**Hand-over after the visit to the water works laboratory**

They titrate all day, as do the plating shops they work with. They lose time topping up burettes by funnel and setting zero by eye. They want an automatic zeroing burette of 25 mL that stands on its own titrant bottle. We expect to sell 5,000 a year at a middle price: cost matters, but it mustn't feel throwaway.

What they need:

- Reads directly in 0.1 mL. The full 25 mL is right within 0.1 mL. Zero sets itself.
- One litre of titrant per fill. The bottle's neck has the GL32 thread they already use (32 mm, pitch 4 mm).
- The burette is refilled with one hand, in one stroke, with under 100 N. No mains, compressed air or mouth suction.
- Fully open, 25 mL runs out in 30 to 60 s, with no more than 30 N from the thumb. Near the end point they want single drops of 0.05 mL at most, and a slow drip that carries on hands-free.
- Fits under a shelf 750 mm above the bench, on a space 200 mm square, receiving vessel not counted.
- At most 1.5 kg when full, as it is carried about.
- Stays upright on a 10 degree slope, full or nearly empty.
- Vessels up to 120 mm tall go under the outlet. The usual one is a 100 mL beaker, 51 mm across the base and 61 mm at the rim.
- Titrants are water-based dilute acids and alkalis, at 5 to 40 °C. They must touch no metal. The outside is wiped with ethanol.
- A careless push of 100 N on the dosing control breaks nothing.
- If a knock breaks anything brittle, the splinters stay together.
- Parts that wear are changed at the bench without tools.

## Design

**A column that reads and zeroes itself**

The scale sets the height, so I start there. Marks for 0.1 mL should stand about 1 mm apart to be read by eye. A bore of 11.2 mm has 98.5 mm² of area, so 25 mL takes 254 mm and a tick 1.02 mm. A 13 mm bore gives 0.75 mm ticks, which are crowded with 0.3 mm lines. A 9 mm bore stretches the scale to 393 mm and takes the whole instrument to about 790 mm, through the shelf. I take borosilicate tube, 15 mm outside.

For zero, a thin tube hangs inside the head with its mouth level with the top ring. Titrant comes in through it and overfills the glass. When the feed turns to suction, the surplus goes back until the mouth is uncovered and air breaks the flow. A 2 mm vent sits 50 mm above zero. The ring-shaped room up to it holds 82.6 mm² × 49 mm = 4 mL, which is the user's margin for overfilling. A harder squeeze would spurt acid or alkali from the vent, and that is still missed: the soft cap over the head has only a hole there. It must catch the spill and drain it through a tube to a catch cup, with its own way in for air, or the bottle would suck the spill back. A nearly empty bottle needs a squeeze of about 118 mL and a full one 60 mL, so the cup must hold the 60 mL between them. Where it hangs, and how the tube passes the hands, has to be worked out and tried with hard squeezes.

A bore error of 0.05 mm alone is worth 0.2 mL over the scale. Each glass is therefore gauged with water, and its scale is printed between its own two marks.

**Lifting titrant by hand**

The feed arch's centre line tops out at 646 mm and the dip tube ends at 14 mm, so the worst lift is 632 mm of water, or 6.2 kPa. With the bottle nearly empty, that pressure squeezes 1.2 L of air by about 70 mL. The 29 mL for the glass and 19 mL for the tube come on top, so one stroke must displace over 100 mL. A 60 mL hand bulb would need at least two strokes, and check valves. A soft bottle does it in one, and its wall springing back supplies the suction that sets zero, with no valve at all.

The bottle is LDPE, 95 mm across with a 1.2 mm wall, and holds about 1.2 L to the brim. I estimate 50 N for a squeeze when full and 80 N when nearly empty.

**Keeping it on its feet**

The glass stands 43.5 mm off the bottle's axis. Nearly empty but with the glass charged, I estimate 0.32 kg, its centre 215 mm up and 21 mm towards the glass. On the bottle's own base it would fall at 2 or 3 degrees. A PP stand with a foot 146 mm across gives atan((73 − 21)/215), about 14 degrees. Six ribs in its cup grip the bottle above the heel, which is drawn in so that the ribs press only where the wall gives.

**Fast by thumb, slow by screw**

A stopcock is the obvious valve. Ground glass seizes in alkali, and any plug goes from shut to full in a quarter turn, with the drop range in a few degrees of it. I pinch a hose instead: titrant then touches only rubber, and the metal stays outside.

The hose is natural rubber of 40 Shore A, 5 mm bore and 9 mm outside. It drops past a fixed 3 mm pin. A spring pushes the red acetal button outward, and a bar in its shank flattens the hose against the pin to 2.6 mm, which is 0.65 of the two walls. With walls from 1.8 to 2.2 mm that ratio runs from 0.72 to 0.59. The spring gives 1.4 N/mm × 17 mm = 24 N against an estimated 21 N for the hose. Slots in the shank meet the pin at the shut position, so the button stays captive and the bar can't cut the rubber.

Pressing opens the valve. Full flow should come within 2 mm, where the spring alone is 27 N and the hose helps the thumb. At 6 mm the head lands on the housing and the gap is 8.6 mm, enough for the 9 mm hose to slip through when it is changed.

For drops, an M5 screw pushes the same button in, 0.8 mm a turn. Its lead angle of about 3 degrees is well below friction, so it stays where it is left. A screw fixed in front of the button would block the thumb, and a second valve would add another wetted seal. So the screw sits in a yoke that swings on the pinch pin and folds down 46.5 degrees. Ledges on the housing stop it level, and a catch on a springy leg under each arm holds it up. Five newtons on the knob, 51 mm ahead of the pin, put about 25 N on the catches, 10 mm ahead.

The jet's bore is 0.7 mm. The head falls from 407 to 153 mm, a mean speed of 2.3 m/s; through 0.385 mm² at a coefficient of 0.8 that is 0.7 mL/s, or 36 s for 25 mL. The jet hangs bare, where glass could splinter, so it is moulded in PP. Its tip narrows to 1.8 mm outside, for drops of about 0.03 mL. It points 30 degrees outward, which brings it 12 mm beyond the foot and over a beaker.

**One body between bottle and glass**

The valve body carries the glass, the hose and both dosing controls. Its clip snaps on a 30 mm neck through a 27.5 mm throat that faces away from the button, so a thumb's push seats it. A lug on the neck stops it turning. Six ribs in a slit socket hold the glass at two heights. A clear TPU sheath over the barrel keeps splinters together and gives the ribs something soft to grip. It stops 6 mm below the vent and would leave the top 19 mm of glass bare, so a soft LDPE head cap covers that. The cap grips the sheath's last 10 mm and has a 4 mm hole at the vent. Above the sheath it stands 0.2 mm clear of the glass, so that it doesn't shut the vent if it is turned.

**Making and assembling 5,000 a year**

That volume carries moulds for the stand, cap, valve body, yoke, knob and jet in PP, the head cap in LDPE and the button in acetal. The valve body parts at its plane of symmetry, with two slides and a loose core pin for the slanted hose guide. The cap's core unscrews. The bottle is extrusion blown and its mouth reamed, because the cap's lip needs a true bore. The base is pushed up as a straight vault, so that it leaves the two halves. Glass is worked on a lathe and annealed. The spindle is headed, with rolled thread and knurl, and the knob is moulded over it. Spring, pin and the extruded tubing come from specialists.

Assembly:

1. Spring and button go into the valve body.
2. The yoke goes round it, and the pin is pressed through with the button held in.
3. The spindle is screwed in.
4. The sheath goes on the glass and the head cap over its end, with its hole at the vent, and the hose is fed down the socket. The glass is pushed into the hose and home, then the jet is pushed in.
5. The bottle goes into the stand, the valve clips on the neck, and cap and filling tube close the loop.

**Against the hand-over note**

- 0.1 mL reading: met, ticks 1.02 mm apart.
- Self-setting zero: to be tested for how closely the level returns to the top ring.
- 25 mL within 0.1 mL: to be tested, on every glass.
- One litre, GL32: met, 1.2 L to the brim and a 32 mm thread of 4 mm pitch.
- Refill under 100 N in one stroke: to be tested; 80 N estimated at worst.
- Run-out of 30 to 60 s: to be tested; 36 s worked out.
- Thumb force: to be tested; 27 N at most at 2 mm, where full flow is expected, but over 30 N if the button is pushed home.
- Drops and hands-free drip: to be tested.
- Shelf and bench space: met, 650 mm high under 750, and 176 × 146 mm over knob and foot, within 200 square.
- Mass: met, 0.32 kg and a litre of titrant make 1.3 kg full, under 1.5.
- 10 degree slope: about 14 degrees worked out; to be tested.
- Vessels of 120 mm: met for beakers, as the tip is 141 mm up; it is only 12 mm beyond the foot, so a conical flask must be held under it. That is a miss: the hose guide must reach further out, or the buyer be asked whether flasks are always held.
- Dilute titrants, no metal: met; they touch LDPE, PP, rubber and glass, which bear them at 5 to 40 °C.
- Ethanol wipe: to be tested on the TPU sheath, which ethanol can swell; the other outside materials bear it.
- 100 N push: partly missed. Straight in it is met only with the fingers on their rests: the button lands on the housing at under 3 MPa, and the knob's push bears on the pin at 6 MPa in the housing walls. Pushed down, though, the knob folds the yoke onto the hose guide with twice its force, and pushed up it loads the ledges with about five times, so I allow only 40 N either way. The yoke, ledges, pin seats and guide must be made to bear 100 N at the knob, which puts about 500 N on the ledges; their sections have to be worked out for that, and for a sideways push.
- Splinters: covered, but whether they stay together has to be tested by breaking glasses. The socket covers the glass up to 285 mm, the sheath from 271 to 591 mm, the head cap from 581 to 609.5 mm and the filling tube from 610 mm, which leaves only 0.5 mm, the vent's hole and the lowest 6 mm of the socket's slit, less than 2 mm wide; the jet is of PP.
- Changing the hose without tools: to be tried, as the 9 mm hose must slip through 8.6 mm with the button held home.
- Middle price: not costed; parts, moulds and assembly must be priced before release.

The button is 221 mm up, so a bare push would tip the instrument or slide it away, and fingers round the neck aren't a safe enough hold. The valve body therefore has a finger rest on each side, behind the yoke, so that thumb and fingers press against each other. Each rest stands 18.5 mm out, with 19 mm behind it for a finger. Of a 100 N push it takes 50 N, about 9 mm out, which bends its root at 13 MPa; PP yields at about 30. A shove without that grip can still topple the instrument, and that part of the miss remains until a bench bracket, still to be designed, steadies the valve body.

Some other weak spots stay open. Refilling the bottle through a funnel means lifting the filling tube out by 233 mm, which can't be done under the shelf; the cap needs a filling port, unless the buyer agrees to draw the instrument out. The spring has only about 3 N in hand, and a hard hose uses it up, so the hose's hardness must be limited or the spring strengthened within the thumb's 30 N. Rubber left pinched takes a set, so for long pauses the burette is drained and the screw turned in. Permanganate and iodine attack natural rubber, and the instrument can't be autoclaved; the note asks for neither.

Three changes aren't yet in the model that follows: the vent's drain with its catch cup, the yoke, ledges, pin seats and guide for 100 N, and the bench bracket. All three hold up its release. So do the hose guide's longer reach and the filling port, unless the buyer agrees to do without them, and the choice between a limit on the hose's hardness and a stronger spring.

design.py (build123d, millimetres) builds the pieces and their assembly, and ends with product, the parts list, where each made piece names the folder of its shop programs. Its other words: bodies: what moves as one, the first standing still; joins: how the copies of a body hold; joints: a tree, each at 0 in the pose drawn; holds_by: the pair that keeps a setting, or hand, or load; loose: taken away before the rest moves; flexible: thin and springy; stops: copies that meet at the end of a range; followers: pushed along until they touch; springs: their two ends; order: each copy with the way it comes from, and how far; show: about six seconds of the product at work; comes_out: pulls right out; beside: lies by the product; tube: a soft hose that may be pinched shut; prop: only held or worked on; in_place: wound, tied or threaded where it sits; limbs: a latch, tab or flap that bends as part of its piece; yearly: how many are made in a year; spec: the ratings, loads, sizes and flows of such a product; fills: oil, gas, sand, potting or vacuum in a vessel, not drawn.

FILE: design.py
"""Automatic zeroing burette, 25 mL, with a pinch valve, on a one-litre squeeze bottle."""
import math

from build123d import *


HEIGHT = 650
DRAFT = 0.6
SLOPE = math.tan(math.radians(DRAFT))
PLAY = 0.2

# Stand
FOOT_D, FOOT_H, FOOT_FALL, FOOT_R, STAND_WALL = 146, 15, 3, 13, 2
CUP_D, CUP_H, CUP_RIM = 105, 51, 1.5  # the cup narrows upward for draft
FLOOR_Z, WELL_D, WELL_DEPTH = 5, 70, 2  # the bottle stands on its stiff heel, and its base may swell into the well
GRIP_RIBS, GRIP_RIB_W, GRIP_TOP, GRIP_LEAD, GRIP_PRESS = 6, 1.4, 42, 8, 0.5

# Bottle: heights are from the bench
BOTTLE_D, BOTTLE_WALL, SHOULDER_Z, STEP_D = 95, 1.2, 143, 35
HEEL_R, PUSH_UP, PUSH_UP_R = 8, 5, 80  # the base is pushed up as a vault that runs the way the halves part, not as a dome
HEEL_IN, HEEL_Z = 1.5, 35  # the stiff heel is drawn in, so that the stand's ribs press only where the wall gives
NECK_D, RIM_Z = 30, 247
KEY_W, KEY_OUT, KEY_R = 8, 2, 1.5  # a lug on the neck keeps the valve's clip from turning
MOUTH_D, MOUTH_H, MOUTH_BORE = 27.2, 3, 25  # plain above the thread, and reamed for the cap's lip
BEAD_D, BEAD_H = 38, 5
THREAD_D, THREAD_PITCH, THREAD_TURNS = 32, 4, 2.5  # GL32 neck and cap

# Cap
CAP_D, CAP_H, CAP_TOP, CAP_RIM_D, CAP_RIM_H = 37.5, 17.5, 2, 39.5, 2
CAP_RIBS, CAP_RIB_D, CAP_RIB_H, BOSS_D, BOSS_H = 36, 2.8, 0.25, 11.5, 7
LIP_H, LIP_WALL, LIP_PRESS = 2.2, 1, 0.4  # a plug lip seals in the reamed mouth
TUBE_LIP_WALL, TUBE_LIP_PRESS = 0.7, 0.3  # a thin cone seals on the tube, and lets the cap turn about it

# Valve body: its origin is where the burette's axis crosses the button's
VALVE_X, VALVE_Z = -43.5, 221
BLOCK_FRONT, BLOCK_BACK, BLOCK_W, BLOCK_H, BLOCK_WALL = -18, 20, 25, 16, 2
SOCKET_D, SOCKET_TOP, SLIT_W, SLIT_END_W, SLIT_L = 24, 64, 3.5, 1.2, 20
SOCKET_BORE, SOCKET_RIBS, SOCKET_RIB_W, HOSE_HOLE = 20, 6, 1.5, 12
SOCKET_PRESS, SOCKET_LEAD, BARREL_PRESS = 0.5, 2, 0.1  # the ribs grip the sheath in the slit and the bare barrel at its foot
CLIP_D, CLIP_H, CLIP_TIP, CLIP_TIP_W = 38.5, 13, 16, 35
CLIP_THROAT, CLIP_PRESS, CLIP_WEB, WEB_WALL = 27.5, 0.6, 18, 2.5
CLIP_PINCH = 0.2  # the bottle's flat step and its bead each press on the clip, so that it can't rock
NECK_Z, BEAD_Z = VALVE_Z - BLOCK_H / 2 + CLIP_PINCH, VALVE_Z - BLOCK_H / 2 + CLIP_H - CLIP_PINCH
WEB_TOP, WEB_END, POCKET_END = 6.5, 24, 22.5  # the web is hollow and stands 1.5 above the clip, to house the spring's end
LEDGE_L, LEDGE_H, LEDGE_W = 5, 3, 31
REST_X, REST_T, REST_H, REST_W = 6, 4, 15, 62  # finger rests, behind the swing of the yoke's arms
CATCH_W, CATCH_DROP = 3.5, 2.5
LEG_W, LEG_T, LEG_ROOT, LEG_SLIT = 7, 2.3, 5, 1.2
CATCH_DEPTH, CATCH_RAMP, CATCH_LEAD = 0.8, 50, 35  # ramps from upright: the yoke holds 5 N on the knob
PIN_X, PIN_D, PIN_CHAMFER, PIN_PRESS = -6, 3, 0.3, 0.1
PIN_KNURL_L = 2.5  # its crests, 3.2 across, bite into one side wall of the housing

# Hose guide, hose and jet: lengths along the guide count from where it leaves the burette's axis
JET_ANGLE, GUIDE_Z, GUIDE_L, GUIDE_D, GUIDE_ROOT_D = 30, -7, 35, 13.6, 12.6
GUIDE_BORE = 10
HOSE_D, HOSE_END = 9, 64  # of one section, without its swell over the jet
HOSE_BORE = 5  # so narrow that the titrant drives the air ahead of it
HOSE_TOP, HOSE_BEND_R = 22, 15
OLIVE_D, STEM_D, STEM_BORE = 6.5, 5.5, 3  # olives for a hose bore of 5
JET_END, JET_ROOT_D, JET_TIP_D = 84, 5.5, 1.8
JET_START, JET_BORE = 45, 0.7  # 25 mL run out in about 35 s

# Button: its bar shuts the hose against the pin, to 0.65 of two walls, which seals a thin one too; pushed home, it lets the hose slip through
BUTTON_FACE, BUTTON_W, BUTTON_H, STROKE = -29.5, 23, 14, 6
SHANK_W, SHANK_H, SHANK_END, BUTTON_WALL = 19, 10, 3.5, 2
WINDOW_FRONT, WINDOW_W, BAR_T = -15, 15, 2.4
BAR_X = PIN_X + PIN_D / 2 + 0.65 * (HOSE_D - HOSE_BORE)

# Spring: 1.4 N/mm, 24 N shut and 33 N pushed home; the shut hose takes 21 N
SPRING_D, SPRING_WIRE, SPRING_COILS, SPRING_FREE = 9.8, 1, 9, 36
SPRING_FITTED = POCKET_END - SHANK_END
SPIGOT_D, SPIGOT_L, SPIGOT_T, SPIGOT_LEAD = SPRING_D - 2 * SPRING_WIRE, 4, 1.4, 2  # the button's spigot carries the spring in

# Yoke and micro screw
YOKE_FRONT, YOKE_BACK, YOKE_W, YOKE_TOP, YOKE_BAR, YOKE_WALL = -41.5, 1, 32, 6.5, 10.5, 2
YOKE_FOLD, NUT_BOSS_D, PIVOT_HOLE = 46.5, 8.5, 3.3
RELIEF_X, RELIEF_Z, RELIEF_DEPTH = (-23, -15), -6.5, 1.1  # a recess in each arm lets the catch spring back when the yoke is folded
SCREW_D, SCREW_PITCH, SCREW_GAP = 5, 0.8, 0.5  # M5
KNOB_D, KNOB_T, HUB_D, HUB_L, COLLAR_D, COLLAR_L = 20, 4.5, 9.5, 6.5, 7, 2.5
DISH_D, DISH_DEPTH = 13, 0.5
SPINDLE_L, BLANK_D, SPINDLE_HEAD_D, SPINDLE_HEAD_H = 26, 4.5, 6.5, 2
SCREW_STROKE = 3.6  # the flow is full long before the collar lands
SCREW_TRAVEL = SCREW_GAP + SCREW_STROKE
SCREW_TIP = BUTTON_FACE - SCREW_GAP
KNOB_Z = SCREW_TIP - YOKE_FRONT + SCREW_TRAVEL  # from the spindle's tip to the collar

# Burette: heights are from the bench
GLASS_D, GLASS_BORE, SHEATH_D = 15, 11.2, 16
SHEATH_STRETCH = 0.3
HEAD_CAP_GRIP, HEAD_CAP_PRESS, HEAD_CAP_WALL, HEAD_CAP_HOLE = 10, 0.4, 1, 4  # it grips the sheath's end and stands clear of the glass
STEM_Z, FUNNEL_Z, BARREL_Z = 231, 244, 251
ZERO_Z, HEAD_Z, CROWN_Z, TOP_Z = 548, 601, 606, 626
SEAL_D, SEAL_H = 9.5, 3  # the bead where the zero tube is sealed in
ZERO_TUBE_D, ZERO_TUBE_BORE = 4.5, 2.8
TOP_STEM_D, TOP_OLIVE_D = 6.1, 6.6  # olive for a tube bore of 6
VENT_D, VENT_Z, SHEATH_TOP = 2, 598, 591
SHEATH_Z = 271  # the sheath ends within the slit, so that the socket presses it only where it springs
MILLILITRES, TICKS_A_ML, TICK_W, TICK_DEPTH, TICK_ARC, HALF_TICK_ARC = 25, 10, 0.3, 0.05, 60, 120
TICK_PITCH = 1000 / TICKS_A_ML / (math.pi / 4 * GLASS_BORE**2)

# Filling tube, 8 x 1
TUBE_D, TUBE_BORE, TUBE_START_Z, ARCH_R = 8, 6, 610, 14
LEAN, LEAN_R = 3, 60
DIP_Z = 14

# Beaker, 100 mL, low form: ware from outside
BEAKER_AT, BEAKER_D, BEAKER_TOP_D, BEAKER_RIM_D, BEAKER_H, BEAKER_WALL = (-103, -16, 0), 51, 55.5, 61, 74, 1.2
BEAKER_HEEL, BEAKER_FLARE, SPOUT_R, SPOUT_OUT, SPOUT_L = 6, 4, 6, 4, 12
BEAKER_TICKS, BEAKER_TICK_Z, BEAKER_TICK_PITCH, BEAKER_TICK_W, BEAKER_TICK_ARC = 9, 12, 5.5, 0.6, 40

VALVE = Location((VALVE_X, 0, VALVE_Z))
GUIDE = Plane((0, 0, GUIDE_Z), x_dir=Vector(-1, 0, 0).rotate(Axis.Y, JET_ANGLE), z_dir=Vector(0, 0, -1).rotate(Axis.Y, JET_ANGLE))
SCREW = VALVE * Location((SCREW_TIP, 0, 0), (0, -90, 0))
BOTTOM = -BLOCK_H / 2
FROM_MIN = (Align.CENTER, Align.CENTER, Align.MIN)


def outline(points):
    """A closed sketch through (x, y) corners; a third number rounds that corner."""
    with BuildSketch() as sketch:
        Polygon(*[p[:2] for p in points], align=None)
        for x, y, radius in (p for p in points if len(p) == 3):
            fillet(sketch.vertices().sort_by_distance((x, y, 0))[0], radius)
    return sketch.sketch


def span(x0, x1, y0, y1, radius=0):
    """A rectangle between its limits."""
    corner = (radius,) if radius else ()
    return outline([(x0, y0, *corner), (x1, y0, *corner), (x1, y1, *corner), (x0, y1, *corner)])


def make_stand():
    rim, foot, under = CUP_D / 2, FOOT_D / 2, FLOOR_Z - STAND_WALL
    outer = lambda z: rim + (CUP_H - z) * SLOPE
    inner = lambda z: rim - CUP_RIM - (CUP_H - z) * SLOPE
    ring, roof, grip = inner(FLOOR_Z), FOOT_H - STAND_WALL, BOTTLE_D / 2 - GRIP_PRESS
    well, sump = WELL_D / 2, FLOOR_Z - WELL_DEPTH
    with BuildPart() as stand:
        with BuildSketch(Plane.XZ):
            add(outline([
                (0, sump - STAND_WALL), (well - 2.4, sump - STAND_WALL), (well + 0.6, under),
                (ring, under), (ring + 0.2, 0), (ring + STAND_WALL - 0.2, 0), (ring + STAND_WALL, roof, 1),
                (foot - 4.2, roof - FOOT_FALL + 0.2, FOOT_R - STAND_WALL), (foot - STAND_WALL, 1), (foot - STAND_WALL + 0.1, 0),
                (foot, 0), (foot - 0.1, 1.5), (foot - 2.6, FOOT_H - FOOT_FALL, FOOT_R), (outer(FOOT_H), FOOT_H, 1.5),
                (rim, CUP_H, 0.6), (inner(CUP_H), CUP_H, 0.6), (ring, FLOOR_Z, 1), (well, FLOOR_Z), (well - 3, sump), (0, sump)]))
        revolve()
        # ribs that grip the bottle, with a lead-in
        with BuildSketch(Plane.XZ, mode=Mode.PRIVATE) as side:
            add(outline([(grip, FLOOR_Z - 1), (ring + 1, FLOOR_Z - 1), (ring + 1, GRIP_TOP + GRIP_LEAD), (grip, GRIP_TOP)]))
        with BuildPart(mode=Mode.PRIVATE) as rib:
            extrude(side.sketch, GRIP_RIB_W, both=True)
            with BuildSketch():
                add(span(0, foot, -GRIP_RIB_W / 2 - GRIP_TOP * SLOPE, GRIP_RIB_W / 2 + GRIP_TOP * SLOPE))
            extrude(amount=CUP_H, taper=DRAFT, mode=Mode.INTERSECT)
        with PolarLocations(0, GRIP_RIBS):
            add(rib.part)
    return stand.part


def bottle_section(top):
    """The bottle's outside, cut through its axis, up to top."""
    body, neck, bead, thread, mouth_z = BOTTLE_D / 2, NECK_D / 2, BEAD_D / 2, THREAD_D / 2, RIM_Z - MOUTH_H
    heel, step = (body - HEEL_IN, FLOOR_Z), (STEP_D / 2, NECK_Z)
    with BuildSketch() as section:
        with BuildLine():
            Polyline((0, FLOOR_Z), heel, (body, HEEL_Z), (body, SHOULDER_Z))
            TangentArc((body, SHOULDER_Z), step, tangent=(0, 1))
            Polyline(step, (neck, NECK_Z), (neck, BEAD_Z), (bead, BEAD_Z), (bead, BEAD_Z + BEAD_H), (thread, BEAD_Z + BEAD_H),
                     (thread, mouth_z - 1), (MOUTH_D / 2, mouth_z), (MOUTH_D / 2, top), (0, top), (0, FLOOR_Z))
        make_face()
        for corner, radius in ((heel, HEEL_R), (step, 1.6), ((neck, NECK_Z), 0.5), ((neck, BEAD_Z), 0.5),
                               ((bead, BEAD_Z), 1.6), ((bead, BEAD_Z + BEAD_H), 1.6), ((thread, BEAD_Z + BEAD_H), 0.5),
                               ((thread, mouth_z - 1), 1.4), ((MOUTH_D / 2, mouth_z), 0.5)):
            fillet(section.vertices().sort_by_distance((*corner, 0))[0], radius)
        mirror(about=Plane.YZ)
    return section.sketch


def bottle_form(top=RIM_Z, inset=0):
    """The bottle as a solid; with an inset, the room in it."""
    with BuildPart() as form:
        with BuildSketch(Plane.XZ):
            add(bottle_section(top))
            if inset:
                offset(amount=-inset)
            split(bisect_by=Plane.YZ)
        revolve()
        # push-up
        with Locations((0, 0, FLOOR_Z + PUSH_UP - PUSH_UP_R)):
            Cylinder(PUSH_UP_R + inset, 2 * BOTTLE_D, rotation=(90, 0, 0), mode=Mode.SUBTRACT)
        fillet(form.faces().sort_by_distance((0, 0, FLOOR_Z + PUSH_UP))[0].edges(), HEEL_R / 2 - inset)
        # the lug runs from the shoulder into the bead
        with BuildSketch(Plane.XY.offset(NECK_Z - KEY_OUT)):
            add(span(inset - NECK_D / 2 - KEY_OUT, 0, inset - KEY_W / 2, KEY_W / 2 - inset, KEY_R - inset))
        extrude(amount=BEAD_Z + BEAD_H / 2 - NECK_Z + KEY_OUT)
    return form.part


def make_bottle():
    # one even wall: a blown neck comes out thicker inside, which only gives the reamer more to cut
    with BuildPart() as bottle:
        add(bottle_form())
        add(bottle_form(RIM_Z + 2 * BOTTLE_WALL, BOTTLE_WALL), mode=Mode.SUBTRACT)
        with BuildSketch(Plane.XY.offset(RIM_Z)):
            Circle(MOUTH_BORE / 2)
        extrude(amount=-2 * MOUTH_H, mode=Mode.SUBTRACT)
    return bottle.part


def make_cap():
    """The ceiling, which lies on the bottle's rim, is at z = 0."""
    skirt, edge, thread, bore = CAP_TOP - CAP_H, CAP_D / 2, THREAD_D / 2, TUBE_D / 2 + PLAY
    lip, cone, top = (MOUTH_BORE + LIP_PRESS) / 2, (TUBE_D - TUBE_LIP_PRESS) / 2, CAP_TOP + BOSS_H
    with BuildPart() as cap:
        with BuildSketch(Plane.XZ):
            add(outline([
                (bore, 0), (cone, 0.5 - LIP_H), (cone, -LIP_H), (cone + TUBE_LIP_WALL, -LIP_H), (bore + TUBE_LIP_WALL, 0),
                (lip - LIP_WALL - 0.2, 0), (lip - LIP_WALL, -LIP_H), (lip - 0.4, -LIP_H), (lip, 1 - LIP_H), (lip, 0),
                (thread, 0), (thread, skirt + 0.5), (thread + 0.5, skirt), (CAP_RIM_D / 2, skirt), (CAP_RIM_D / 2 - 0.1, skirt + CAP_RIM_H, 0.4),
                (edge, skirt + CAP_RIM_H), (edge - CAP_H * SLOPE, CAP_TOP, 0.6), (BOSS_D / 2, CAP_TOP, 0.6),
                (BOSS_D / 2 - 0.1, top, 0.8), (bore + top * SLOPE, top, 0.3)]))
        revolve()
        with BuildSketch(Plane.XY.offset(skirt + CAP_RIM_H / 2)):
            with PolarLocations(edge + CAP_RIB_H - CAP_RIB_D / 2, CAP_RIBS):
                Circle(CAP_RIB_D / 2)
        extrude(amount=CAP_H - CAP_RIM_H, taper=DRAFT)
    return cap.part


def clip_opening():
    """The neck's seat, the notch for its lug, and the flared throat through which it snaps in."""
    seat, throat, mouth, notch = (NECK_D - CLIP_PRESS) / 2, CLIP_THROAT / 2, NECK_D / 2, (KEY_W + PLAY) / 2
    with BuildSketch() as opening:
        with Locations((-VALVE_X, 0)):
            Circle(seat)
            add(outline([(0, -throat), (seat / 2, -throat), (CLIP_TIP, -mouth), (CLIP_D, -mouth),
                         (CLIP_D, mouth), (CLIP_TIP, mouth), (seat / 2, throat), (0, throat)]))
            add(span(-mouth - KEY_OUT - 2 * PLAY, 0, -notch, notch, 1))
    return opening.sketch


def button_pocket(length=BLOCK_BACK - BLOCK_FRONT):
    """The button's slideway, and the narrower room for the spring's end."""
    with BuildPart() as pocket:
        with BuildSketch(Plane.YZ.offset(BLOCK_BACK - BLOCK_WALL)):
            Rectangle(SHANK_W + PLAY, SHANK_H + PLAY)
        extrude(amount=-length, taper=-DRAFT)
        with BuildSketch(Plane.YZ.offset(POCKET_END)):
            RectangleRounded(CLIP_WEB - 2 * WEB_WALL, SHANK_H + PLAY, 1)
        extrude(amount=BLOCK_BACK - BLOCK_WALL - POCKET_END)
    return pocket.part


def leg_relief(length=LEG_W + LEG_SLIT):
    """The slits that free the two legs from the floor."""
    with BuildPart() as relief:
        with BuildSketch(Plane.YZ.offset(BLOCK_FRONT + LEG_W + LEG_SLIT)):
            add(span(BLOCK_W / 2 - LEG_T - LEG_SLIT, BLOCK_W / 2 - LEG_T, BOTTOM - CATCH_DROP - 1, LEG_ROOT))
            mirror(about=Plane.YZ)
        extrude(amount=-length - 1, taper=-DRAFT)
    return relief.part


def guide_core(length=GUIDE_L):
    """The guide's bore, which widens from the floor of the button's pocket to the mouth."""
    with BuildPart() as core:
        with BuildSketch(GUIDE.offset(-GUIDE_BORE / 2)):
            Circle(GUIDE_BORE / 2)
        extrude(amount=length + GUIDE_BORE / 2, taper=-DRAFT)
    return core.part


def spigot(d):
    """A cross with a pointed end, along z, on which the spring sits."""
    with BuildPart() as cross:
        with BuildSketch():
            Rectangle(d, SPIGOT_T)
            Rectangle(SPIGOT_T, d)
        extrude(amount=SPIGOT_L)
        with BuildSketch(Plane.XZ):
            add(outline([(0, 0), (d / 2, 0), (d / 2, SPIGOT_L - SPIGOT_LEAD), (d / 2 - SPIGOT_LEAD, SPIGOT_L), (0, SPIGOT_L)]))
        revolve(mode=Mode.INTERSECT)
    return cross.part


def make_valve_body():
    roof, mouth, seat = BLOCK_H / 2, SOCKET_BORE / 2, BARREL_Z - VALVE_Z
    grip, foot, hole = (SHEATH_D - SOCKET_PRESS) / 2, (GLASS_D - BARREL_PRESS) / 2, HOSE_HOLE / 2
    shoulder = (BARREL_Z - FUNNEL_Z) / (GLASS_D - STEM_D) * 2
    side, catch_out = BLOCK_W / 2, PLAY + CATCH_DEPTH
    ramp, lead = (1 / math.tan(math.radians(angle)) for angle in (CATCH_RAMP, CATCH_LEAD))
    with BuildPart(mode=Mode.PRIVATE) as clip:
        with BuildSketch(Plane.XY.offset(BOTTOM)):
            with Locations((-VALVE_X, 0)):
                Circle(CLIP_D / 2)
                add(span(0, CLIP_TIP, -CLIP_TIP_W / 2, CLIP_TIP_W / 2, 0.5))
            add(span(BLOCK_BACK - 1, -VALVE_X, -CLIP_WEB / 2, CLIP_WEB / 2))
            add(clip_opening(), mode=Mode.SUBTRACT)
        extrude(amount=CLIP_H)
    with BuildPart() as body:
        # neck clip and its web, drafted to both sides
        with BuildSketch(Plane.XZ):
            add(span(0, -VALVE_X + CLIP_D, BOTTOM, BOTTOM + CLIP_H))
        extrude(amount=CLIP_D, both=True, taper=DRAFT)
        add(clip.part, mode=Mode.INTERSECT)
        with BuildSketch(Plane.XZ):
            add(span(0, WEB_END, 0, WEB_TOP, 0.6))
        extrude(amount=CLIP_WEB / 2, both=True, taper=DRAFT)
        # housing
        with BuildSketch(Plane.XZ):
            add(span(BLOCK_FRONT, BLOCK_BACK, BOTTOM, roof, 0.6))
        extrude(amount=BLOCK_W / 2, both=True, taper=DRAFT)
        # finger rests, on which the fingers pull against the thumb
        with BuildSketch(Plane.XZ):
            add(span(REST_X, REST_X + REST_T, -REST_H / 2, REST_H / 2, 1.5))
        extrude(amount=REST_W / 2, both=True, taper=DRAFT)
        # ledge that stops the yoke level
        ledge = YOKE_TOP - (BLOCK_W / 2 + PLAY) * SLOPE
        with BuildSketch(Plane.XZ):
            add(span(BLOCK_FRONT + 0.5, BLOCK_FRONT + 0.5 + LEDGE_L, ledge, ledge + LEDGE_H, 0.4))
        extrude(amount=LEDGE_W / 2, both=True, taper=DRAFT)
        # the front of each side wall is slit free as a springy leg, with a catch on which the yoke's arm rests
        crest, toe = BOTTOM - CATCH_DEPTH * ramp, BOTTOM - CATCH_DROP
        with BuildSketch(Plane.YZ.offset(BLOCK_FRONT + 0.2)):
            add(outline([(side - LEG_T - 0.5, BOTTOM + 1), (side, BOTTOM + 1), (side, BOTTOM + PLAY * ramp), (side + catch_out, crest),
                         (side + catch_out, toe + catch_out * lead), (side, toe), (side - LEG_T - 0.5, toe)]))
            mirror(about=Plane.YZ)
        extrude(amount=CATCH_W)
        for face in (Plane.XZ.offset(side), Plane.XZ.offset(-side)):
            with BuildSketch(face):
                add(span(BLOCK_FRONT + LEG_W, BLOCK_FRONT + LEG_W + LEG_SLIT, -BLOCK_H, LEG_ROOT, 0.5))
            extrude(amount=LEG_T + LEG_SLIT / 2, both=True, mode=Mode.SUBTRACT)
        add(leg_relief(), mode=Mode.SUBTRACT)
        # hose guide
        with BuildSketch(GUIDE.location * Plane.XZ.location):
            add(outline([(0, -3), (GUIDE_ROOT_D / 2, -3), (GUIDE_ROOT_D / 2, 5, 20), (GUIDE_D / 2, 13, 30), (GUIDE_D / 2, GUIDE_L, 0.6), (0, GUIDE_L)]))
        revolve(axis=Axis(GUIDE.origin, GUIDE.z_dir))
        add(guide_core(), mode=Mode.SUBTRACT)
        # socket
        with BuildSketch(Plane.XZ):
            add(outline([(0, roof - 1), (SOCKET_D / 2, roof - 1), (SOCKET_D / 2, SOCKET_TOP, 0.6), (0, SOCKET_TOP)]))
        revolve()
        # the socket's bore: its ribs hold the glass at two heights, carry it by its shoulder and lead the hose past the pin
        with BuildPart(mode=Mode.PRIVATE) as rib:
            with BuildSketch(Plane.XZ):
                add(outline([(HOSE_D / 2 + PLAY, 0), (mouth + 0.5, 0), (mouth + 0.5, SOCKET_TOP), (grip + 1, SOCKET_TOP),
                             (grip, SOCKET_TOP - SOCKET_LEAD), (grip, SHEATH_Z - VALVE_Z - 2), (foot, seat - BARREL_PRESS / 2 * shoulder),
                             (hole, seat - (GLASS_D / 2 - hole) * shoulder)]))
            revolve()
            with BuildSketch():
                half = SOCKET_RIB_W / 2 + (SOCKET_TOP - seat) * SLOPE
                add(span(0, SOCKET_D, -half, half))
            extrude(amount=SOCKET_TOP, taper=DRAFT, mode=Mode.INTERSECT)
        with BuildSketch(Plane.XY.offset(SOCKET_TOP)):
            Circle(mouth)
        extrude(amount=roof - SOCKET_TOP, taper=DRAFT, mode=Mode.SUBTRACT)
        Cylinder(hole, roof, align=FROM_MIN, mode=Mode.SUBTRACT)
        with PolarLocations(0, SOCKET_RIBS):
            add(rib.part)
        with BuildSketch(Plane.XZ):
            with Locations((0, SOCKET_TOP)):
                add(outline([(-SLIT_W / 2, 0), (-SLIT_END_W / 2, -SLIT_L, 0.5), (SLIT_END_W / 2, -SLIT_L, 0.5), (SLIT_W / 2, 0)]))
        extrude(amount=SOCKET_D, both=True, mode=Mode.SUBTRACT)
        # the button's pocket, with the spring's spigot and the pin's hole
        add(button_pocket(), mode=Mode.SUBTRACT)
        with Locations(Location((POCKET_END, 0, 0), (0, -90, 0))):
            add(spigot(SPIGOT_D - 2 * PLAY))
        with Locations((PIN_X, 0, 0)):
            Cylinder((PIN_D - PIN_PRESS) / 2, YOKE_W, rotation=(90, 0, 0), mode=Mode.SUBTRACT)
    return body.part


def pin_slot():
    """Its rear end meets the pin when the hose is shut."""
    length = PIN_D + STROKE + 2 * PLAY
    with BuildSketch(Plane.XZ) as slot:
        with Locations((PIN_X + PIN_D / 2 - length / 2, 0)):
            SlotOverall(length, PIN_D + PLAY)
    return slot.sketch


def make_button():
    back, plate = BLOCK_FRONT - STROKE, SHANK_END - BUTTON_WALL
    with BuildPart() as button:
        # head: its face is curved about the pin, so that the spindle swings past it
        with BuildSketch():
            add(span(BUTTON_FACE - 1, back, -BUTTON_W / 2, BUTTON_W / 2, 0.6))
        extrude(amount=BUTTON_H / 2, both=True, taper=DRAFT)
        with Locations((PIN_X, 0, 0)):
            Cylinder(PIN_X - BUTTON_FACE, YOKE_W, rotation=(90, 0, 0), mode=Mode.INTERSECT)
        # shank, with the window for the hose
        with BuildSketch():
            add(span(back - 1, SHANK_END, -SHANK_W / 2, SHANK_W / 2, 0.6))
        extrude(amount=SHANK_H / 2, both=True, taper=DRAFT)
        with BuildSketch():
            add(span(WINDOW_FRONT, plate, -WINDOW_W / 2, WINDOW_W / 2, 0.6))
        extrude(amount=SHANK_H, both=True, taper=-DRAFT, mode=Mode.SUBTRACT)
        # pinch bar, round-nosed
        with BuildSketch(Plane.XZ):
            add(outline([(BAR_X, -BAR_T / 2, 1), (plate + 1, -BAR_T / 2), (plate + 1, BAR_T / 2), (BAR_X, BAR_T / 2, 1)]))
        extrude(amount=WINDOW_W / 2 + 1, both=True)
        # the spring's spigot
        with Locations(Location((SHANK_END - PLAY, 0, 0), (0, 90, 0))):
            add(spigot(SPIGOT_D))
        extrude(pin_slot(), SHANK_W, both=True, mode=Mode.SUBTRACT)
        # cored out from below, either side of a rib behind the spindle
        with BuildSketch(Plane.XY.offset(-BUTTON_H / 2)):
            add(span(BUTTON_FACE + BUTTON_WALL + 0.5, WINDOW_FRONT - BUTTON_WALL, BUTTON_WALL / 2 - 0.2, SHANK_W / 2 - BUTTON_WALL, 0.8))
            add(span(BUTTON_FACE + BUTTON_WALL + 0.5, back - BUTTON_WALL + 0.5, BUTTON_W / 4, BUTTON_W / 2 - BUTTON_WALL, 0.5))
            mirror(about=Plane.XZ)
        extrude(amount=(BUTTON_H + SHANK_H) / 2 - BUTTON_WALL + 0.2, taper=DRAFT, mode=Mode.SUBTRACT)
    return button.part


def make_spring():
    with BuildPart() as spring:
        with BuildSketch():
            Circle(SPRING_D / 2)
            Circle(SPRING_D / 2 - SPRING_WIRE, mode=Mode.SUBTRACT)
        extrude(amount=SPRING_FITTED)
    return spring.part


def make_pin():
    """The yoke's pivot, the hose's anvil and the button's keeper."""
    # its rolled knurl is drawn plain
    with BuildPart() as pin:
        Cylinder(PIN_D / 2, YOKE_W, align=FROM_MIN)
        chamfer(pin.edges().filter_by(GeomType.CIRCLE), PIN_CHAMFER)
    return pin.part


def make_yoke(nut=SCREW_D, pivot=PIVOT_HOLE):
    """Carries the micro screw in its crossbar, and folds down to bare the button."""
    outer, inner, bar = YOKE_W / 2, BLOCK_W / 2 + PLAY, YOKE_FRONT + YOKE_BAR
    with BuildPart() as yoke:
        with BuildSketch(Plane.XY.offset(BOTTOM)):
            add(outline([(YOKE_FRONT, -outer, 2), (YOKE_BACK, -outer, 1), (YOKE_BACK, -inner, 0.5), (bar, -inner, 1),
                         (bar, inner, 1), (YOKE_BACK, inner, 0.5), (YOKE_BACK, outer, 1), (YOKE_FRONT, outer, 2)]))
        extrude(amount=YOKE_TOP - BOTTOM, taper=DRAFT)
        # the catches' recesses, open to the top, with a ramp at the foot
        with BuildSketch(Plane.YZ.offset(RELIEF_X[0])):
            floor, ramp_top = inner + RELIEF_DEPTH, RELIEF_Z + RELIEF_DEPTH / math.tan(math.radians(CATCH_LEAD))
            add(outline([(inner, RELIEF_Z), (floor, ramp_top), (floor + (YOKE_TOP - ramp_top) * SLOPE, YOKE_TOP), (inner, YOKE_TOP)]))
            mirror(about=Plane.YZ)
        extrude(amount=RELIEF_X[1] - RELIEF_X[0], mode=Mode.SUBTRACT)
        # the crossbar is cored out from below, round the boss of the thread
        with BuildSketch(Plane.XY.offset(BOTTOM)):
            add(span(YOKE_FRONT + YOKE_WALL, bar - YOKE_WALL, -inner - 0.5, inner + 0.5, 1))
        extrude(amount=YOKE_TOP - YOKE_WALL - BOTTOM, taper=DRAFT, mode=Mode.SUBTRACT)
        with BuildSketch(Plane.YZ.offset(YOKE_FRONT + 1)):
            half = NUT_BOSS_D / 2
            add(outline([(-half, -half, half - 0.3), (half, -half, half - 0.3), (half + 0.2, YOKE_TOP - 1), (-half - 0.2, YOKE_TOP - 1)]))
        extrude(amount=YOKE_BAR - 2)
        with BuildSketch(Plane.YZ.offset(YOKE_FRONT)):
            Circle(nut / 2)
        extrude(amount=YOKE_BAR, mode=Mode.SUBTRACT)
        if pivot:
            with Locations((PIN_X, 0, 0)):
                Cylinder(pivot / 2, YOKE_W + 2, rotation=(90, 0, 0), mode=Mode.SUBTRACT)
    return yoke.part


def make_spindle():
    """From its tip along z: M5 thread, then a knurled shank and a head, which lie in the knob."""
    # its rolled knurl is drawn plain
    thread, blank, head, neck = SCREW_D / 2, BLANK_D / 2, SPINDLE_HEAD_D / 2, SPINDLE_L - SPINDLE_HEAD_H
    with BuildPart() as spindle:
        with BuildSketch(Plane.XZ):
            add(outline([(0, 0), (1.2, 0), (thread, 1.2), (thread, KNOB_Z + 1), (blank, KNOB_Z + 1), (blank, neck),
                         (head, neck), (head, SPINDLE_L, 0.5), (0, SPINDLE_L)]))
        revolve()
    return spindle.part


def make_knob():
    """In the spindle's coordinates."""
    hub, disc = KNOB_Z + COLLAR_L, KNOB_Z + COLLAR_L + HUB_L
    face = disc + KNOB_T
    with BuildPart() as knob:
        with BuildSketch(Plane.XZ):
            add(outline([(0, KNOB_Z), (COLLAR_D / 2, KNOB_Z), (COLLAR_D / 2 + 0.1, hub), (HUB_D / 2, hub, 0.6), (HUB_D / 2 + 0.1, disc, 0.8),
                         (KNOB_D / 2 - 0.1, disc, 1.6), (KNOB_D / 2, disc + KNOB_T / 2), (KNOB_D / 2 - 0.1, face, 1.6), (DISH_D / 2 + DISH_DEPTH, face),
                         (DISH_D / 2, face - DISH_DEPTH), (0, face - DISH_DEPTH)]))
        revolve()
        add(make_spindle(), mode=Mode.SUBTRACT)
    return knob.part


def make_hose():
    """Tubing 5 x 2, 40 Shore A."""
    # at its free section: the olives stretch it, and the button's bar presses it flat against the pin
    with BuildPart() as hose:
        with BuildLine():
            FilletPolyline((0, 0, HOSE_TOP), GUIDE.origin, GUIDE.offset(HOSE_END).origin, radius=HOSE_BEND_R)
        with BuildSketch(Plane.XY.offset(HOSE_TOP)):
            Circle(HOSE_D / 2)
            Circle(HOSE_BORE / 2, mode=Mode.SUBTRACT)
        sweep()
    return hose.part


JET_L, JET_OUT = JET_END - JET_START, HOSE_END - JET_START
JET_OUTER = [(STEM_D / 2 - 0.4, 0), (STEM_D / 2, 1, 1), (STEM_D / 2, 8, 3), (OLIVE_D / 2, 11, 3), (OLIVE_D / 2, JET_OUT - 4, 3),
             (JET_ROOT_D / 2, JET_OUT, 6), (JET_TIP_D / 2, JET_L)]
# the bore narrows all the way to the tip, so that its core draws out of the wide end
JET_INNER = [(STEM_BORE / 2, 0), (STEM_BORE / 2 - JET_OUT * SLOPE, JET_OUT), (JET_BORE / 2, JET_L)]


def make_jet():
    with BuildPart() as jet:
        with BuildSketch(Plane.XZ):
            add(outline(JET_OUTER + JET_INNER[::-1]))
        revolve()
    return jet.part


GLASS_OUTER = [(STEM_D / 2 - 0.4, STEM_Z), (OLIVE_D / 2, STEM_Z + 5, 2), (STEM_D / 2, STEM_Z + 8, 2), (STEM_D / 2, FUNNEL_Z, 3),
               (GLASS_D / 2, BARREL_Z, 2), (GLASS_D / 2, HEAD_Z + 2, 3), (SEAL_D / 2, CROWN_Z - 1, 1.5),
               (SEAL_D / 2, CROWN_Z + SEAL_H / 2, 1.5), (TOP_STEM_D / 2, CROWN_Z + SEAL_H, 1.5),
               (TOP_STEM_D / 2, TOP_Z - 9, 2), (TOP_OLIVE_D / 2, TOP_Z - 6, 2), (TOP_STEM_D / 2 - 0.4, TOP_Z)]
GLASS_INNER = [(STEM_BORE / 2, STEM_Z), (STEM_BORE / 2, FUNNEL_Z + 0.5, 4), (GLASS_BORE / 2, BARREL_Z + 0.5, 2), (GLASS_BORE / 2, HEAD_Z + 1, 2),
               (ZERO_TUBE_BORE / 2, CROWN_Z - 1), (ZERO_TUBE_BORE / 2, TOP_Z)]


def make_burette():
    """The mouth of the zero tube is level with the top ring of the scale."""
    with BuildPart() as burette:
        with BuildSketch(Plane.XZ):
            add(outline(GLASS_OUTER + GLASS_INNER[::-1]))
            add(span(ZERO_TUBE_BORE / 2, ZERO_TUBE_D / 2, ZERO_Z, CROWN_Z))
        revolve()
        with BuildSketch(Plane.XZ.offset(-ZERO_TUBE_D)):
            with Locations((0, VENT_Z)):
                Circle(VENT_D / 2)
        extrude(amount=-GLASS_D, mode=Mode.SUBTRACT)
        # scale: a ring at each millilitre, a long tick at each half, a short one at each tenth
        # all are printed and fired on the unbroken glass, as a cut would start a crack; drawn as if engraved
        mark = Plane.XZ * span(GLASS_D / 2 - TICK_DEPTH, GLASS_D / 2 + TICK_DEPTH, -TICK_W / 2, TICK_W / 2).face()
        ticks = []
        for k in range(MILLILITRES * TICKS_A_ML + 1):
            arc = 360 if k % TICKS_A_ML == 0 else HALF_TICK_ARC if 2 * k % TICKS_A_ML == 0 else TICK_ARC
            ticks.append(Location((0, 0, ZERO_Z - k * TICK_PITCH), -90 - arc / 2) * Solid.revolve(mark, arc, Axis.Z))
        add(ticks, mode=Mode.SUBTRACT)
    return burette.part


def make_sheath():
    """A soft sleeve, which holds splinters and gives the socket's ribs their grip."""
    # at its free section: the glass stretches it to SHEATH_D
    with BuildPart() as sheath:
        with BuildSketch(Plane.XY.offset(SHEATH_Z)):
            Circle((SHEATH_D - SHEATH_STRETCH) / 2)
            Circle((GLASS_D - SHEATH_STRETCH) / 2, mode=Mode.SUBTRACT)
        extrude(amount=SHEATH_TOP - SHEATH_Z)
    return sheath.part


def make_head_cap():
    """A soft cap, which holds the splinters of the glass head and leaves the vent open."""
    grip, bore, neck, wall = (SHEATH_D - HEAD_CAP_PRESS) / 2, GLASS_D / 2 + PLAY, SEAL_D / 2 + PLAY, HEAD_CAP_WALL
    foot, ceiling, top = SHEATH_TOP - HEAD_CAP_GRIP, CROWN_Z - 0.5, TUBE_START_Z - 0.5
    with BuildPart() as head_cap:
        with BuildSketch(Plane.XZ):
            add(outline([(grip, foot), (grip + wall, foot), (bore + wall, ceiling + wall, 1), (neck + wall, ceiling + wall),
                         (neck + wall, top), (neck, top), (neck, ceiling), (bore, ceiling)]))
        revolve()
        with BuildSketch(Plane.XZ.offset(-ZERO_TUBE_D)):
            with Locations((0, VENT_Z)):
                Circle(HEAD_CAP_HOLE / 2)
        extrude(amount=-GLASS_D, mode=Mode.SUBTRACT)
    return head_cap.part


def tube_feeds():
    """The filling tube's straights: up from the olive, leaning over to the cap, and down into the bottle."""
    lean, arch_z = math.radians(LEAN), HEIGHT - TUBE_D / 2 - ARCH_R
    leaning = (-VALVE_X - ARCH_R * (1 + math.cos(lean)) - LEAN_R * (1 - math.cos(lean))) / math.sin(lean)
    return arch_z - TUBE_START_Z, leaning, arch_z + (ARCH_R - LEAN_R) * math.sin(lean) - leaning * math.cos(lean) - DIP_Z


def make_filling_tube():
    up, leaning, down = tube_feeds()
    with BuildPart() as tube:
        with BuildLine(Plane.XZ):
            rise = PolarLine((VALVE_X, TUBE_START_Z), up, 90)
            arch = JernArc(rise @ 1, rise % 1, ARCH_R, LEAN - 180)
            slant = PolarLine(arch @ 1, leaning, LEAN - 90)
            knee = JernArc(slant @ 1, slant % 1, LEAN_R, -LEAN)
            PolarLine(knee @ 1, down, -90)
        with BuildSketch(Plane((VALVE_X, 0, TUBE_START_Z))):
            Circle(TUBE_D / 2)
            Circle(TUBE_BORE / 2, mode=Mode.SUBTRACT)
        sweep()
    return tube.part


def make_beaker():
    base, top, rim, wall = BEAKER_D / 2, BEAKER_TOP_D / 2, BEAKER_RIM_D / 2, BEAKER_WALL
    with BuildPart() as beaker:
        for inset, mode in ((0, Mode.ADD), (wall, Mode.SUBTRACT)):
            with BuildSketch(Plane.XZ):
                add(outline([(0, inset), (base - inset, inset, BEAKER_HEEL - inset), (top - inset, BEAKER_H - BEAKER_FLARE, BEAKER_FLARE),
                             (rim - inset, BEAKER_H), (0, BEAKER_H)]))
            revolve(mode=mode)
            with BuildSketch(Plane((SPOUT_R - top + 2, 0, BEAKER_H - SPOUT_L)), Plane((SPOUT_R - rim - SPOUT_OUT, 0, BEAKER_H))):
                Circle(SPOUT_R - inset)
            loft(mode=mode)
        for k in range(BEAKER_TICKS):
            z = BEAKER_TICK_Z + k * BEAKER_TICK_PITCH
            with BuildSketch(Plane.XZ.rotated((0, 0, -90))):
                with Locations((base + (top - base) * z / (BEAKER_H - BEAKER_FLARE), z)):
                    Rectangle(BEAKER_TICK_W, BEAKER_TICK_W)
            revolve(revolution_arc=BEAKER_TICK_ARC / (1 + k % 2), mode=Mode.SUBTRACT)
    return beaker.part

if __name__ == "__main__":
    assembly = Compound(children=[
        Location() * make_stand(),  # Stand-1
        Location() * make_bottle(),  # Bottle-1
        Location((0, 0, RIM_Z)) * make_cap(),  # Cap-1
        Location() * make_filling_tube(),  # Filling tube-1
        Location((VALVE_X, 0, 0)) * make_burette(),  # Burette-1
        Location((VALVE_X, 0, 0)) * make_sheath(),  # Sheath-1
        Location((VALVE_X, 0, 0)) * make_head_cap(),  # Head cap-1
        VALVE * make_valve_body(),  # Valve body-1
        VALVE * make_button(),  # Button-1
        VALVE * Location((SHANK_END, 0, 0), (0, 90, 0)) * make_spring(),  # Spring-1
        VALVE * Location((PIN_X, YOKE_W / 2, 0), (90, 0, 0)) * make_pin(),  # Pin-1
        VALVE * make_yoke(),  # Yoke-1
        SCREW * make_spindle(),  # Spindle-1
        SCREW * make_knob(),  # Knob-1
        VALVE * make_hose(),  # Hose-1
        VALVE * GUIDE.offset(JET_START).location * make_jet(),  # Jet-1
        Location(BEAKER_AT) * make_beaker(),  # Beaker-1
    ])


def on_valve(x, y=0, z=0):
    return [VALVE_X + x, y, VALVE_Z + z]


SCREW_TURN = 360 * SCREW_TRAVEL / SCREW_PITCH
SCREW_OUT = 360 * (SCREW_TIP - YOKE_FRONT) / SCREW_PITCH
KNOB_GRIP = on_valve(SCREW_TIP - KNOB_Z - COLLAR_L - HUB_L - KNOB_T / 2, 0, KNOB_D / 2)
CAP_GRIP = [0, -CAP_D / 2, RIM_Z + CAP_TOP - CAP_H / 2]
VENT = [VALVE_X, GLASS_D / 2 - 0.5, VENT_Z]
CATCHES = ("front catch", -1), ("back catch", 1)
CAP_TURN = 360 * THREAD_TURNS
THREAD_START = MOUTH_H + 1.5  # below the rim
THREAD_END = THREAD_START + THREAD_TURNS * THREAD_PITCH
# a round thread, 1.4 deep, which the blown wall follows inside; drawn plain
NECK_THREAD = {"male": True, "d": THREAD_D, "pitch": THREAD_PITCH, "from": [0, 0, RIM_Z - THREAD_START], "to": [0, 0, RIM_Z - THREAD_END]}
CAP_THREAD = {"male": False, "d": THREAD_D, "pitch": THREAD_PITCH, "from": [0, 0, 0], "to": [0, 0, -THREAD_END]}

product = {
    "name": "Automatic zeroing burette on a squeeze bottle, 25 mL",
    "yearly": 5000,
    "pieces": {
        "Stand": {"folder": "stand", "material": "PP", "finish": "white plastic"},
        "Bottle": {"folder": "bottle", "material": "LDPE", "finish": "clear", "flexible": True, "threads": [NECK_THREAD]},
        "Cap": {"folder": "cap", "material": "PP", "finish": "#e4e2ea plastic", "threads": [CAP_THREAD]},
        "Filling tube": {"folder": "filling_tube", "material": "LDPE", "finish": "clear", "flexible": True},
        "Burette": {"folder": "burette", "material": "borosilicate glass 3.3", "finish": "clear"},
        "Sheath": {"folder": "sheath", "material": "TPU", "finish": "clear"},
        "Head cap": {"folder": "head_cap", "material": "LDPE", "finish": "clear"},
        "Valve body": {"folder": "valve_body", "material": "PP", "finish": "white plastic"},
        "Button": {"folder": "button", "material": "acetal (POM)", "finish": "#c0281e plastic"},
        "Spring": {"folder": "spring", "material": "stainless steel 304", "finish": "stainless steel"},
        "Pin": {"folder": "pin", "material": "stainless steel 304", "finish": "stainless steel"},
        "Yoke": {"folder": "yoke", "material": "PP", "finish": "white plastic",
                 "threads": [{"male": False, "d": SCREW_D, "pitch": SCREW_PITCH, "from": [YOKE_FRONT, 0, 0], "to": [YOKE_FRONT + YOKE_BAR, 0, 0]}]},
        "Spindle": {"folder": "spindle", "material": "stainless steel 304", "finish": "stainless steel",
                    "threads": [{"male": True, "d": SCREW_D, "pitch": SCREW_PITCH, "from": [0, 0, 0], "to": [0, 0, KNOB_Z + 1]}]},
        "Knob": {"folder": "knob", "material": "PP", "finish": "#c0281e plastic"},
        "Hose": {"folder": "hose", "material": "rubber NR", "finish": "#c8432b rubber", "tube": HOSE_D},
        "Jet": {"folder": "jet", "material": "PP", "finish": "clear"},
        "Beaker": {"bought": "beaker 100 mL, low form", "material": "PP", "finish": "clear", "grams": 16, "prop": True},
    },
    "bodies": {
        "stand": ["Stand-1"],
        "bottle": ["Bottle-1", "Valve body-1", "Pin-1", "Spring-1", "Burette-1", "Sheath-1", "Head cap-1", "Filling tube-1", "Hose-1", "Jet-1"],
        "cap": ["Cap-1"], "button": ["Button-1"], "yoke": ["Yoke-1"], "screw": ["Spindle-1", "Knob-1"], "beaker": ["Beaker-1"],
    },
    "joins": [
        ["Valve body-1", "Bottle-1", "snap"], ["Pin-1", "Valve body-1", "press"], ["Knob-1", "Spindle-1", "overmould"],
        ["Sheath-1", "Valve body-1", "press"],  # the socket's slit halves spring onto it, and it pulls out by hand
        ["Sheath-1", "Burette-1", "press"],  # widened by air, slid on and let close
        ["Head cap-1", "Sheath-1", "press"],
        # stretched over olives, and pulled off by hand
        ["Hose-1", "Burette-1", "press"], ["Hose-1", "Jet-1", "press"], ["Filling tube-1", "Burette-1", "press"],
    ],
    "joints": [
        {"name": "seat", "type": "slide", "on": "stand", "moves": "bottle", "at": [0, 0, FLOOR_Z], "axis": [0, 0, 1],
         "range": [0, CUP_H - FLOOR_Z], "comes_out": True, "holds_by": ["Bottle-1", "Stand-1"]},
        # off its thread the cap still rides on the filling tube, and is lifted away with it
        {"name": "cap", "type": "screw", "on": "bottle", "moves": "cap", "at": [0, 0, RIM_Z], "axis": [0, 0, 1],
         "pitch": THREAD_PITCH, "range": [0, CAP_TURN], "comes_out": True, "holds_by": ["Cap-1", "Bottle-1"]},
        {"name": "button", "type": "slide", "on": "bottle", "moves": "button", "at": on_valve(0), "axis": [1, 0, 0], "range": [0, STROKE]},
        {"name": "fold", "type": "hinge", "on": "bottle", "moves": "yoke", "at": on_valve(PIN_X), "axis": [0, -1, 0],
         "range": [0, YOKE_FOLD], "holds_by": ["Yoke-1", "front catch"]},
        {"name": "screw", "type": "screw", "on": "yoke", "moves": "screw", "at": on_valve(YOKE_FRONT), "axis": [1, 0, 0],
         "pitch": SCREW_PITCH, "range": [-SCREW_OUT, SCREW_TURN], "comes_out": True},
        # the beaker stands on the bench, not on the stand
        {"name": "beaker", "type": "slide", "on": "stand", "moves": "beaker", "at": BEAKER_AT, "axis": [0, 0, 1], "range": [0, 50], "loose": True},
    ],
    "stops": [
        {"joint": "seat", "at": 0, "between": ["Bottle-1", "Stand-1"]},
        {"joint": "cap", "at": 0, "between": ["Cap-1", "Bottle-1"]},
        {"joint": "button", "at": 0, "between": ["Button-1", "Pin-1"]},
        {"joint": "button", "at": STROKE, "between": ["Button-1", "Valve body-1"]},
        {"joint": "fold", "at": 0, "between": ["Yoke-1", "Valve body-1"]},
        {"joint": "fold", "at": YOKE_FOLD, "between": ["Yoke-1", "Valve body-1"]},
        {"joint": "screw", "at": SCREW_TURN, "between": ["Knob-1", "Yoke-1"]},
    ],
    "limbs": [{"name": name, "of": "Valve body-1", "at": on_valve(BLOCK_FRONT, side * (BLOCK_W - LEG_T) / 2, LEG_ROOT), "axis": [-side, 0, 0], "range": [0, 4],
               "box": [[BLOCK_FRONT - 1, min(side * SHANK_W / 2, side * YOKE_W), -BLOCK_H],
                       [BLOCK_FRONT + LEG_W + LEG_SLIT / 2, max(side * SHANK_W / 2, side * YOKE_W), LEG_ROOT - 0.5]]}
              for name, side in CATCHES],
    "followers": [{"joint": "button", "between": ["Button-1", "Spindle-1"], "toward": -1},
                  *[{"joint": name, "between": [name, "Yoke-1"], "toward": -1} for name, side in CATCHES]],
    "springs": [{"copy": "Spring-1", "from": ["button", on_valve(SHANK_END)], "to": ["bottle", on_valve(SHANK_END + SPRING_FITTED)]}],
    "order": [
        {"group": "screw", "steps": [{"put": ["Spindle-1"]}, {"put": ["Knob-1"], "from": [-1, 0, 0], "travel": 20}]},  # moulded on
        {"group": "glass", "steps": [{"put": ["Burette-1"]}, {"put": ["Sheath-1"], "from": [0, 0, 1], "travel": 380},
                                      {"put": ["Head cap-1"], "from": [0, 0, 1], "travel": 50}]},
        {"group": "valve", "steps": [
            {"put": ["Valve body-1"]},
            {"put": ["Spring-1"], "from": [-1, 0, 0], "travel": 45},
            {"put": ["Button-1"], "from": [-1, 0, 0], "travel": 35},
            {"put": ["Yoke-1"], "from": [-1, 0, 0], "travel": 35},
            {"put": ["Pin-1"], "from": [0, -1, 0], "travel": 35},
            {"put": ["@screw"], "from": [-1, 0, 0], "travel": 20},
            # with the button held in, the moistened hose is fed down the socket until 20 stand out; the olive is pushed
            # into that end, and glass and hose go home together
            {"put": ["Hose-1"], "in_place": "threaded"},
            {"put": ["@glass"], "from": [0, 0, 1], "travel": 60},
            {"put": ["Jet-1"], "from": list(GUIDE.z_dir), "travel": 25},
        ]},
        {"put": ["Stand-1"]},
        {"put": ["Bottle-1"], "from": [0, 0, 1], "travel": 50},
        {"put": ["@valve"], "from": [-1, 0, 0], "travel": 45},
        {"put": ["Cap-1"], "from": [0, 0, 1], "travel": 20},
        {"put": ["Filling tube-1"], "from": [0, 0, 1], "travel": 250},
        {"put": ["Beaker-1"], "from": [-1, 0, 0], "travel": 60},
    ],
    "show": [
        {"move": {"fold": YOKE_FOLD}, "seconds": 0.8}, {"move": {"button": STROKE}, "seconds": 0.7}, {"move": {"button": 0}, "seconds": 0.5},
        {"move": {"fold": 0}, "seconds": 0.8}, {"move": {"screw": SCREW_TURN}, "seconds": 2}, {"move": {"screw": 0}, "seconds": 1.5},
    ],
    "beside": ["Beaker-1"],
    "fills": [{"in": "Bottle-1", "of": "water", "litres": 1}],
    "spec": {
        "size": [None, FOOT_D, HEIGHT], "grams": 1300,  # with its litre of titrant
        "mates": [["Bottle-1", "GL32 neck"], ["Cap-1", "GL32 cap"]],
        "wetted": ["Bottle-1", "Cap-1", "Filling tube-1", "Burette-1", "Hose-1", "Jet-1"],
        "meets": ["water", "ethanol", "dilute acid", "dilute alkali"], "range_c": [5, 40], "bar": 0.1,
        "loads": [{"in": "Bottle-1", "bar": 0.2}, {"joint": "button", "newtons": 100}, {"joint": "fold", "newtons": 40}],
        "work": [{"drive": "screw", "by": "finger", "out": "button", "travel": SCREW_STROKE, "newtons": 29}],
        "flows": [
            # above the liquid the burette is open to the air, by its vent
            {"of": "water", "bar": 0.04, "in": [VALVE_X, 0, ZERO_Z - 10], "out": list((VALVE * GUIDE.offset(JET_END - 1).location).position),
             "open": {"screw": SCREW_TURN}, "shut": {"screw": 0}, "bore": JET_BORE},
            {"of": "water", "bar": 0.1, "in": [0, 0, DIP_Z + 1], "out": [VALVE_X, 0, ZERO_Z + 1], "bore": ZERO_TUBE_BORE},
            {"of": "air", "bar": 0.01, "in": [VALVE_X, (GLASS_BORE + ZERO_TUBE_D) / 4, ZERO_Z + 10], "out": VENT, "bore": 1.5},
        ],
        "acts": [
            {"act": "seat bottle in stand", "joint": "seat", "from": CUP_H - FLOOR_Z, "to": 0, "grip": "Valve body-1", "at": [0, -CLIP_D / 2, VALVE_Z], "hold": "Stand-1",
             "by": [["Bottle-1", "Stand-1"]], "curve": [[CUP_H - FLOOR_Z, -12], [17, -12], [7, -4], [0, 5]], "source": "worked"},
            {"act": "screw cap open", "joint": "cap", "from": 0, "to": CAP_TURN, "grip": "Cap-1", "at": CAP_GRIP, "hold": "Bottle-1",
             "by": [["Cap-1", "Bottle-1"], ["Cap-1", "Filling tube-1"]], "curve": [[0, 600], [30, 270], [110, 250], [200, 70], [CAP_TURN, 70]], "source": "worked"},
            {"act": "screw cap close", "joint": "cap", "from": CAP_TURN, "to": 0, "grip": "Cap-1", "at": CAP_GRIP, "hold": "Bottle-1",
             "by": [["Cap-1", "Bottle-1"], ["Cap-1", "Filling tube-1"]], "curve": [[CAP_TURN, 70], [200, 70], [110, 250], [30, 270], [0, 1000]], "source": "worked"},
            {"act": "set beaker under jet", "joint": "beaker", "from": 50, "to": 0, "grip": "Beaker-1", "at": [BEAKER_AT[0], BEAKER_AT[1] - BEAKER_TOP_D / 2, 60],
             "by": [], "curve": [[50, -0.16], [0, -0.16]], "source": "worked"},
            # the wall goes oval and springs back, for which no joint stands: 20 mm give the 60 mL that fill the burette
            # from a full bottle, 27 mm the 110 mL from a nearly empty one
            {"act": "squeeze bottle", "grip": "Bottle-1", "at": [0, -BOTTLE_D / 2, 100], "hold": "Valve body-1",
             "by": ["back pressure"], "curve": [[0, 0], [10, 22], [20, 50], [27, 78]], "source": "worked"},
            {"act": "fold yoke down", "joint": "fold", "from": 0, "to": YOKE_FOLD, "grip": "Yoke-1", "at": on_valve(YOKE_FRONT + 3, 0, YOKE_TOP), "hold": "Valve body-1",
             "by": [name for name, side in CATCHES], "curve": [[0, 0], [3.5, 7.5], [6, 1.5], [12, 1.5], [18, -1], [23, 0], [YOKE_FOLD, 0]], "source": "worked"},
            {"act": "press dosing button", "joint": "button", "from": 0, "to": STROKE, "grip": "Button-1", "at": on_valve(BUTTON_FACE), "hold": "Valve body-1",
             "by": ["Spring-1", ["Button-1", "Hose-1"]], "curve": [[0, 3], [0.7, 13], [2, 19], [4, 26], [STROKE, 33]], "source": "worked"},
            {"act": "raise yoke", "joint": "fold", "from": YOKE_FOLD, "to": 0, "grip": "Yoke-1", "at": on_valve(YOKE_FRONT + 3, 0, BOTTOM), "hold": "Valve body-1",
             "by": [name for name, side in CATCHES], "curve": [[YOKE_FOLD, 0.1], [23, 0.1], [18, 3], [12, 1.6], [5, 1.6], [3, -2], [0, 0]], "source": "worked"},
            {"act": "turn micro screw in", "joint": "screw", "from": 0, "to": SCREW_TURN, "grip": "Knob-1", "at": KNOB_GRIP, "hold": "Valve body-1",
             "by": ["Spring-1", ["Spindle-1", "Yoke-1"]], "curve": [[0, 2], [225, 2], [585, 15], [SCREW_TURN, 25]], "source": "worked"},
            {"act": "turn micro screw out", "joint": "screw", "from": SCREW_TURN, "to": 0, "grip": "Knob-1", "at": KNOB_GRIP, "hold": "Valve body-1",
             "by": ["Spring-1", ["Spindle-1", "Yoke-1"]], "curve": [[SCREW_TURN, 17], [585, 10], [225, 2], [0, 2]], "source": "worked"},
        ],
    },
}
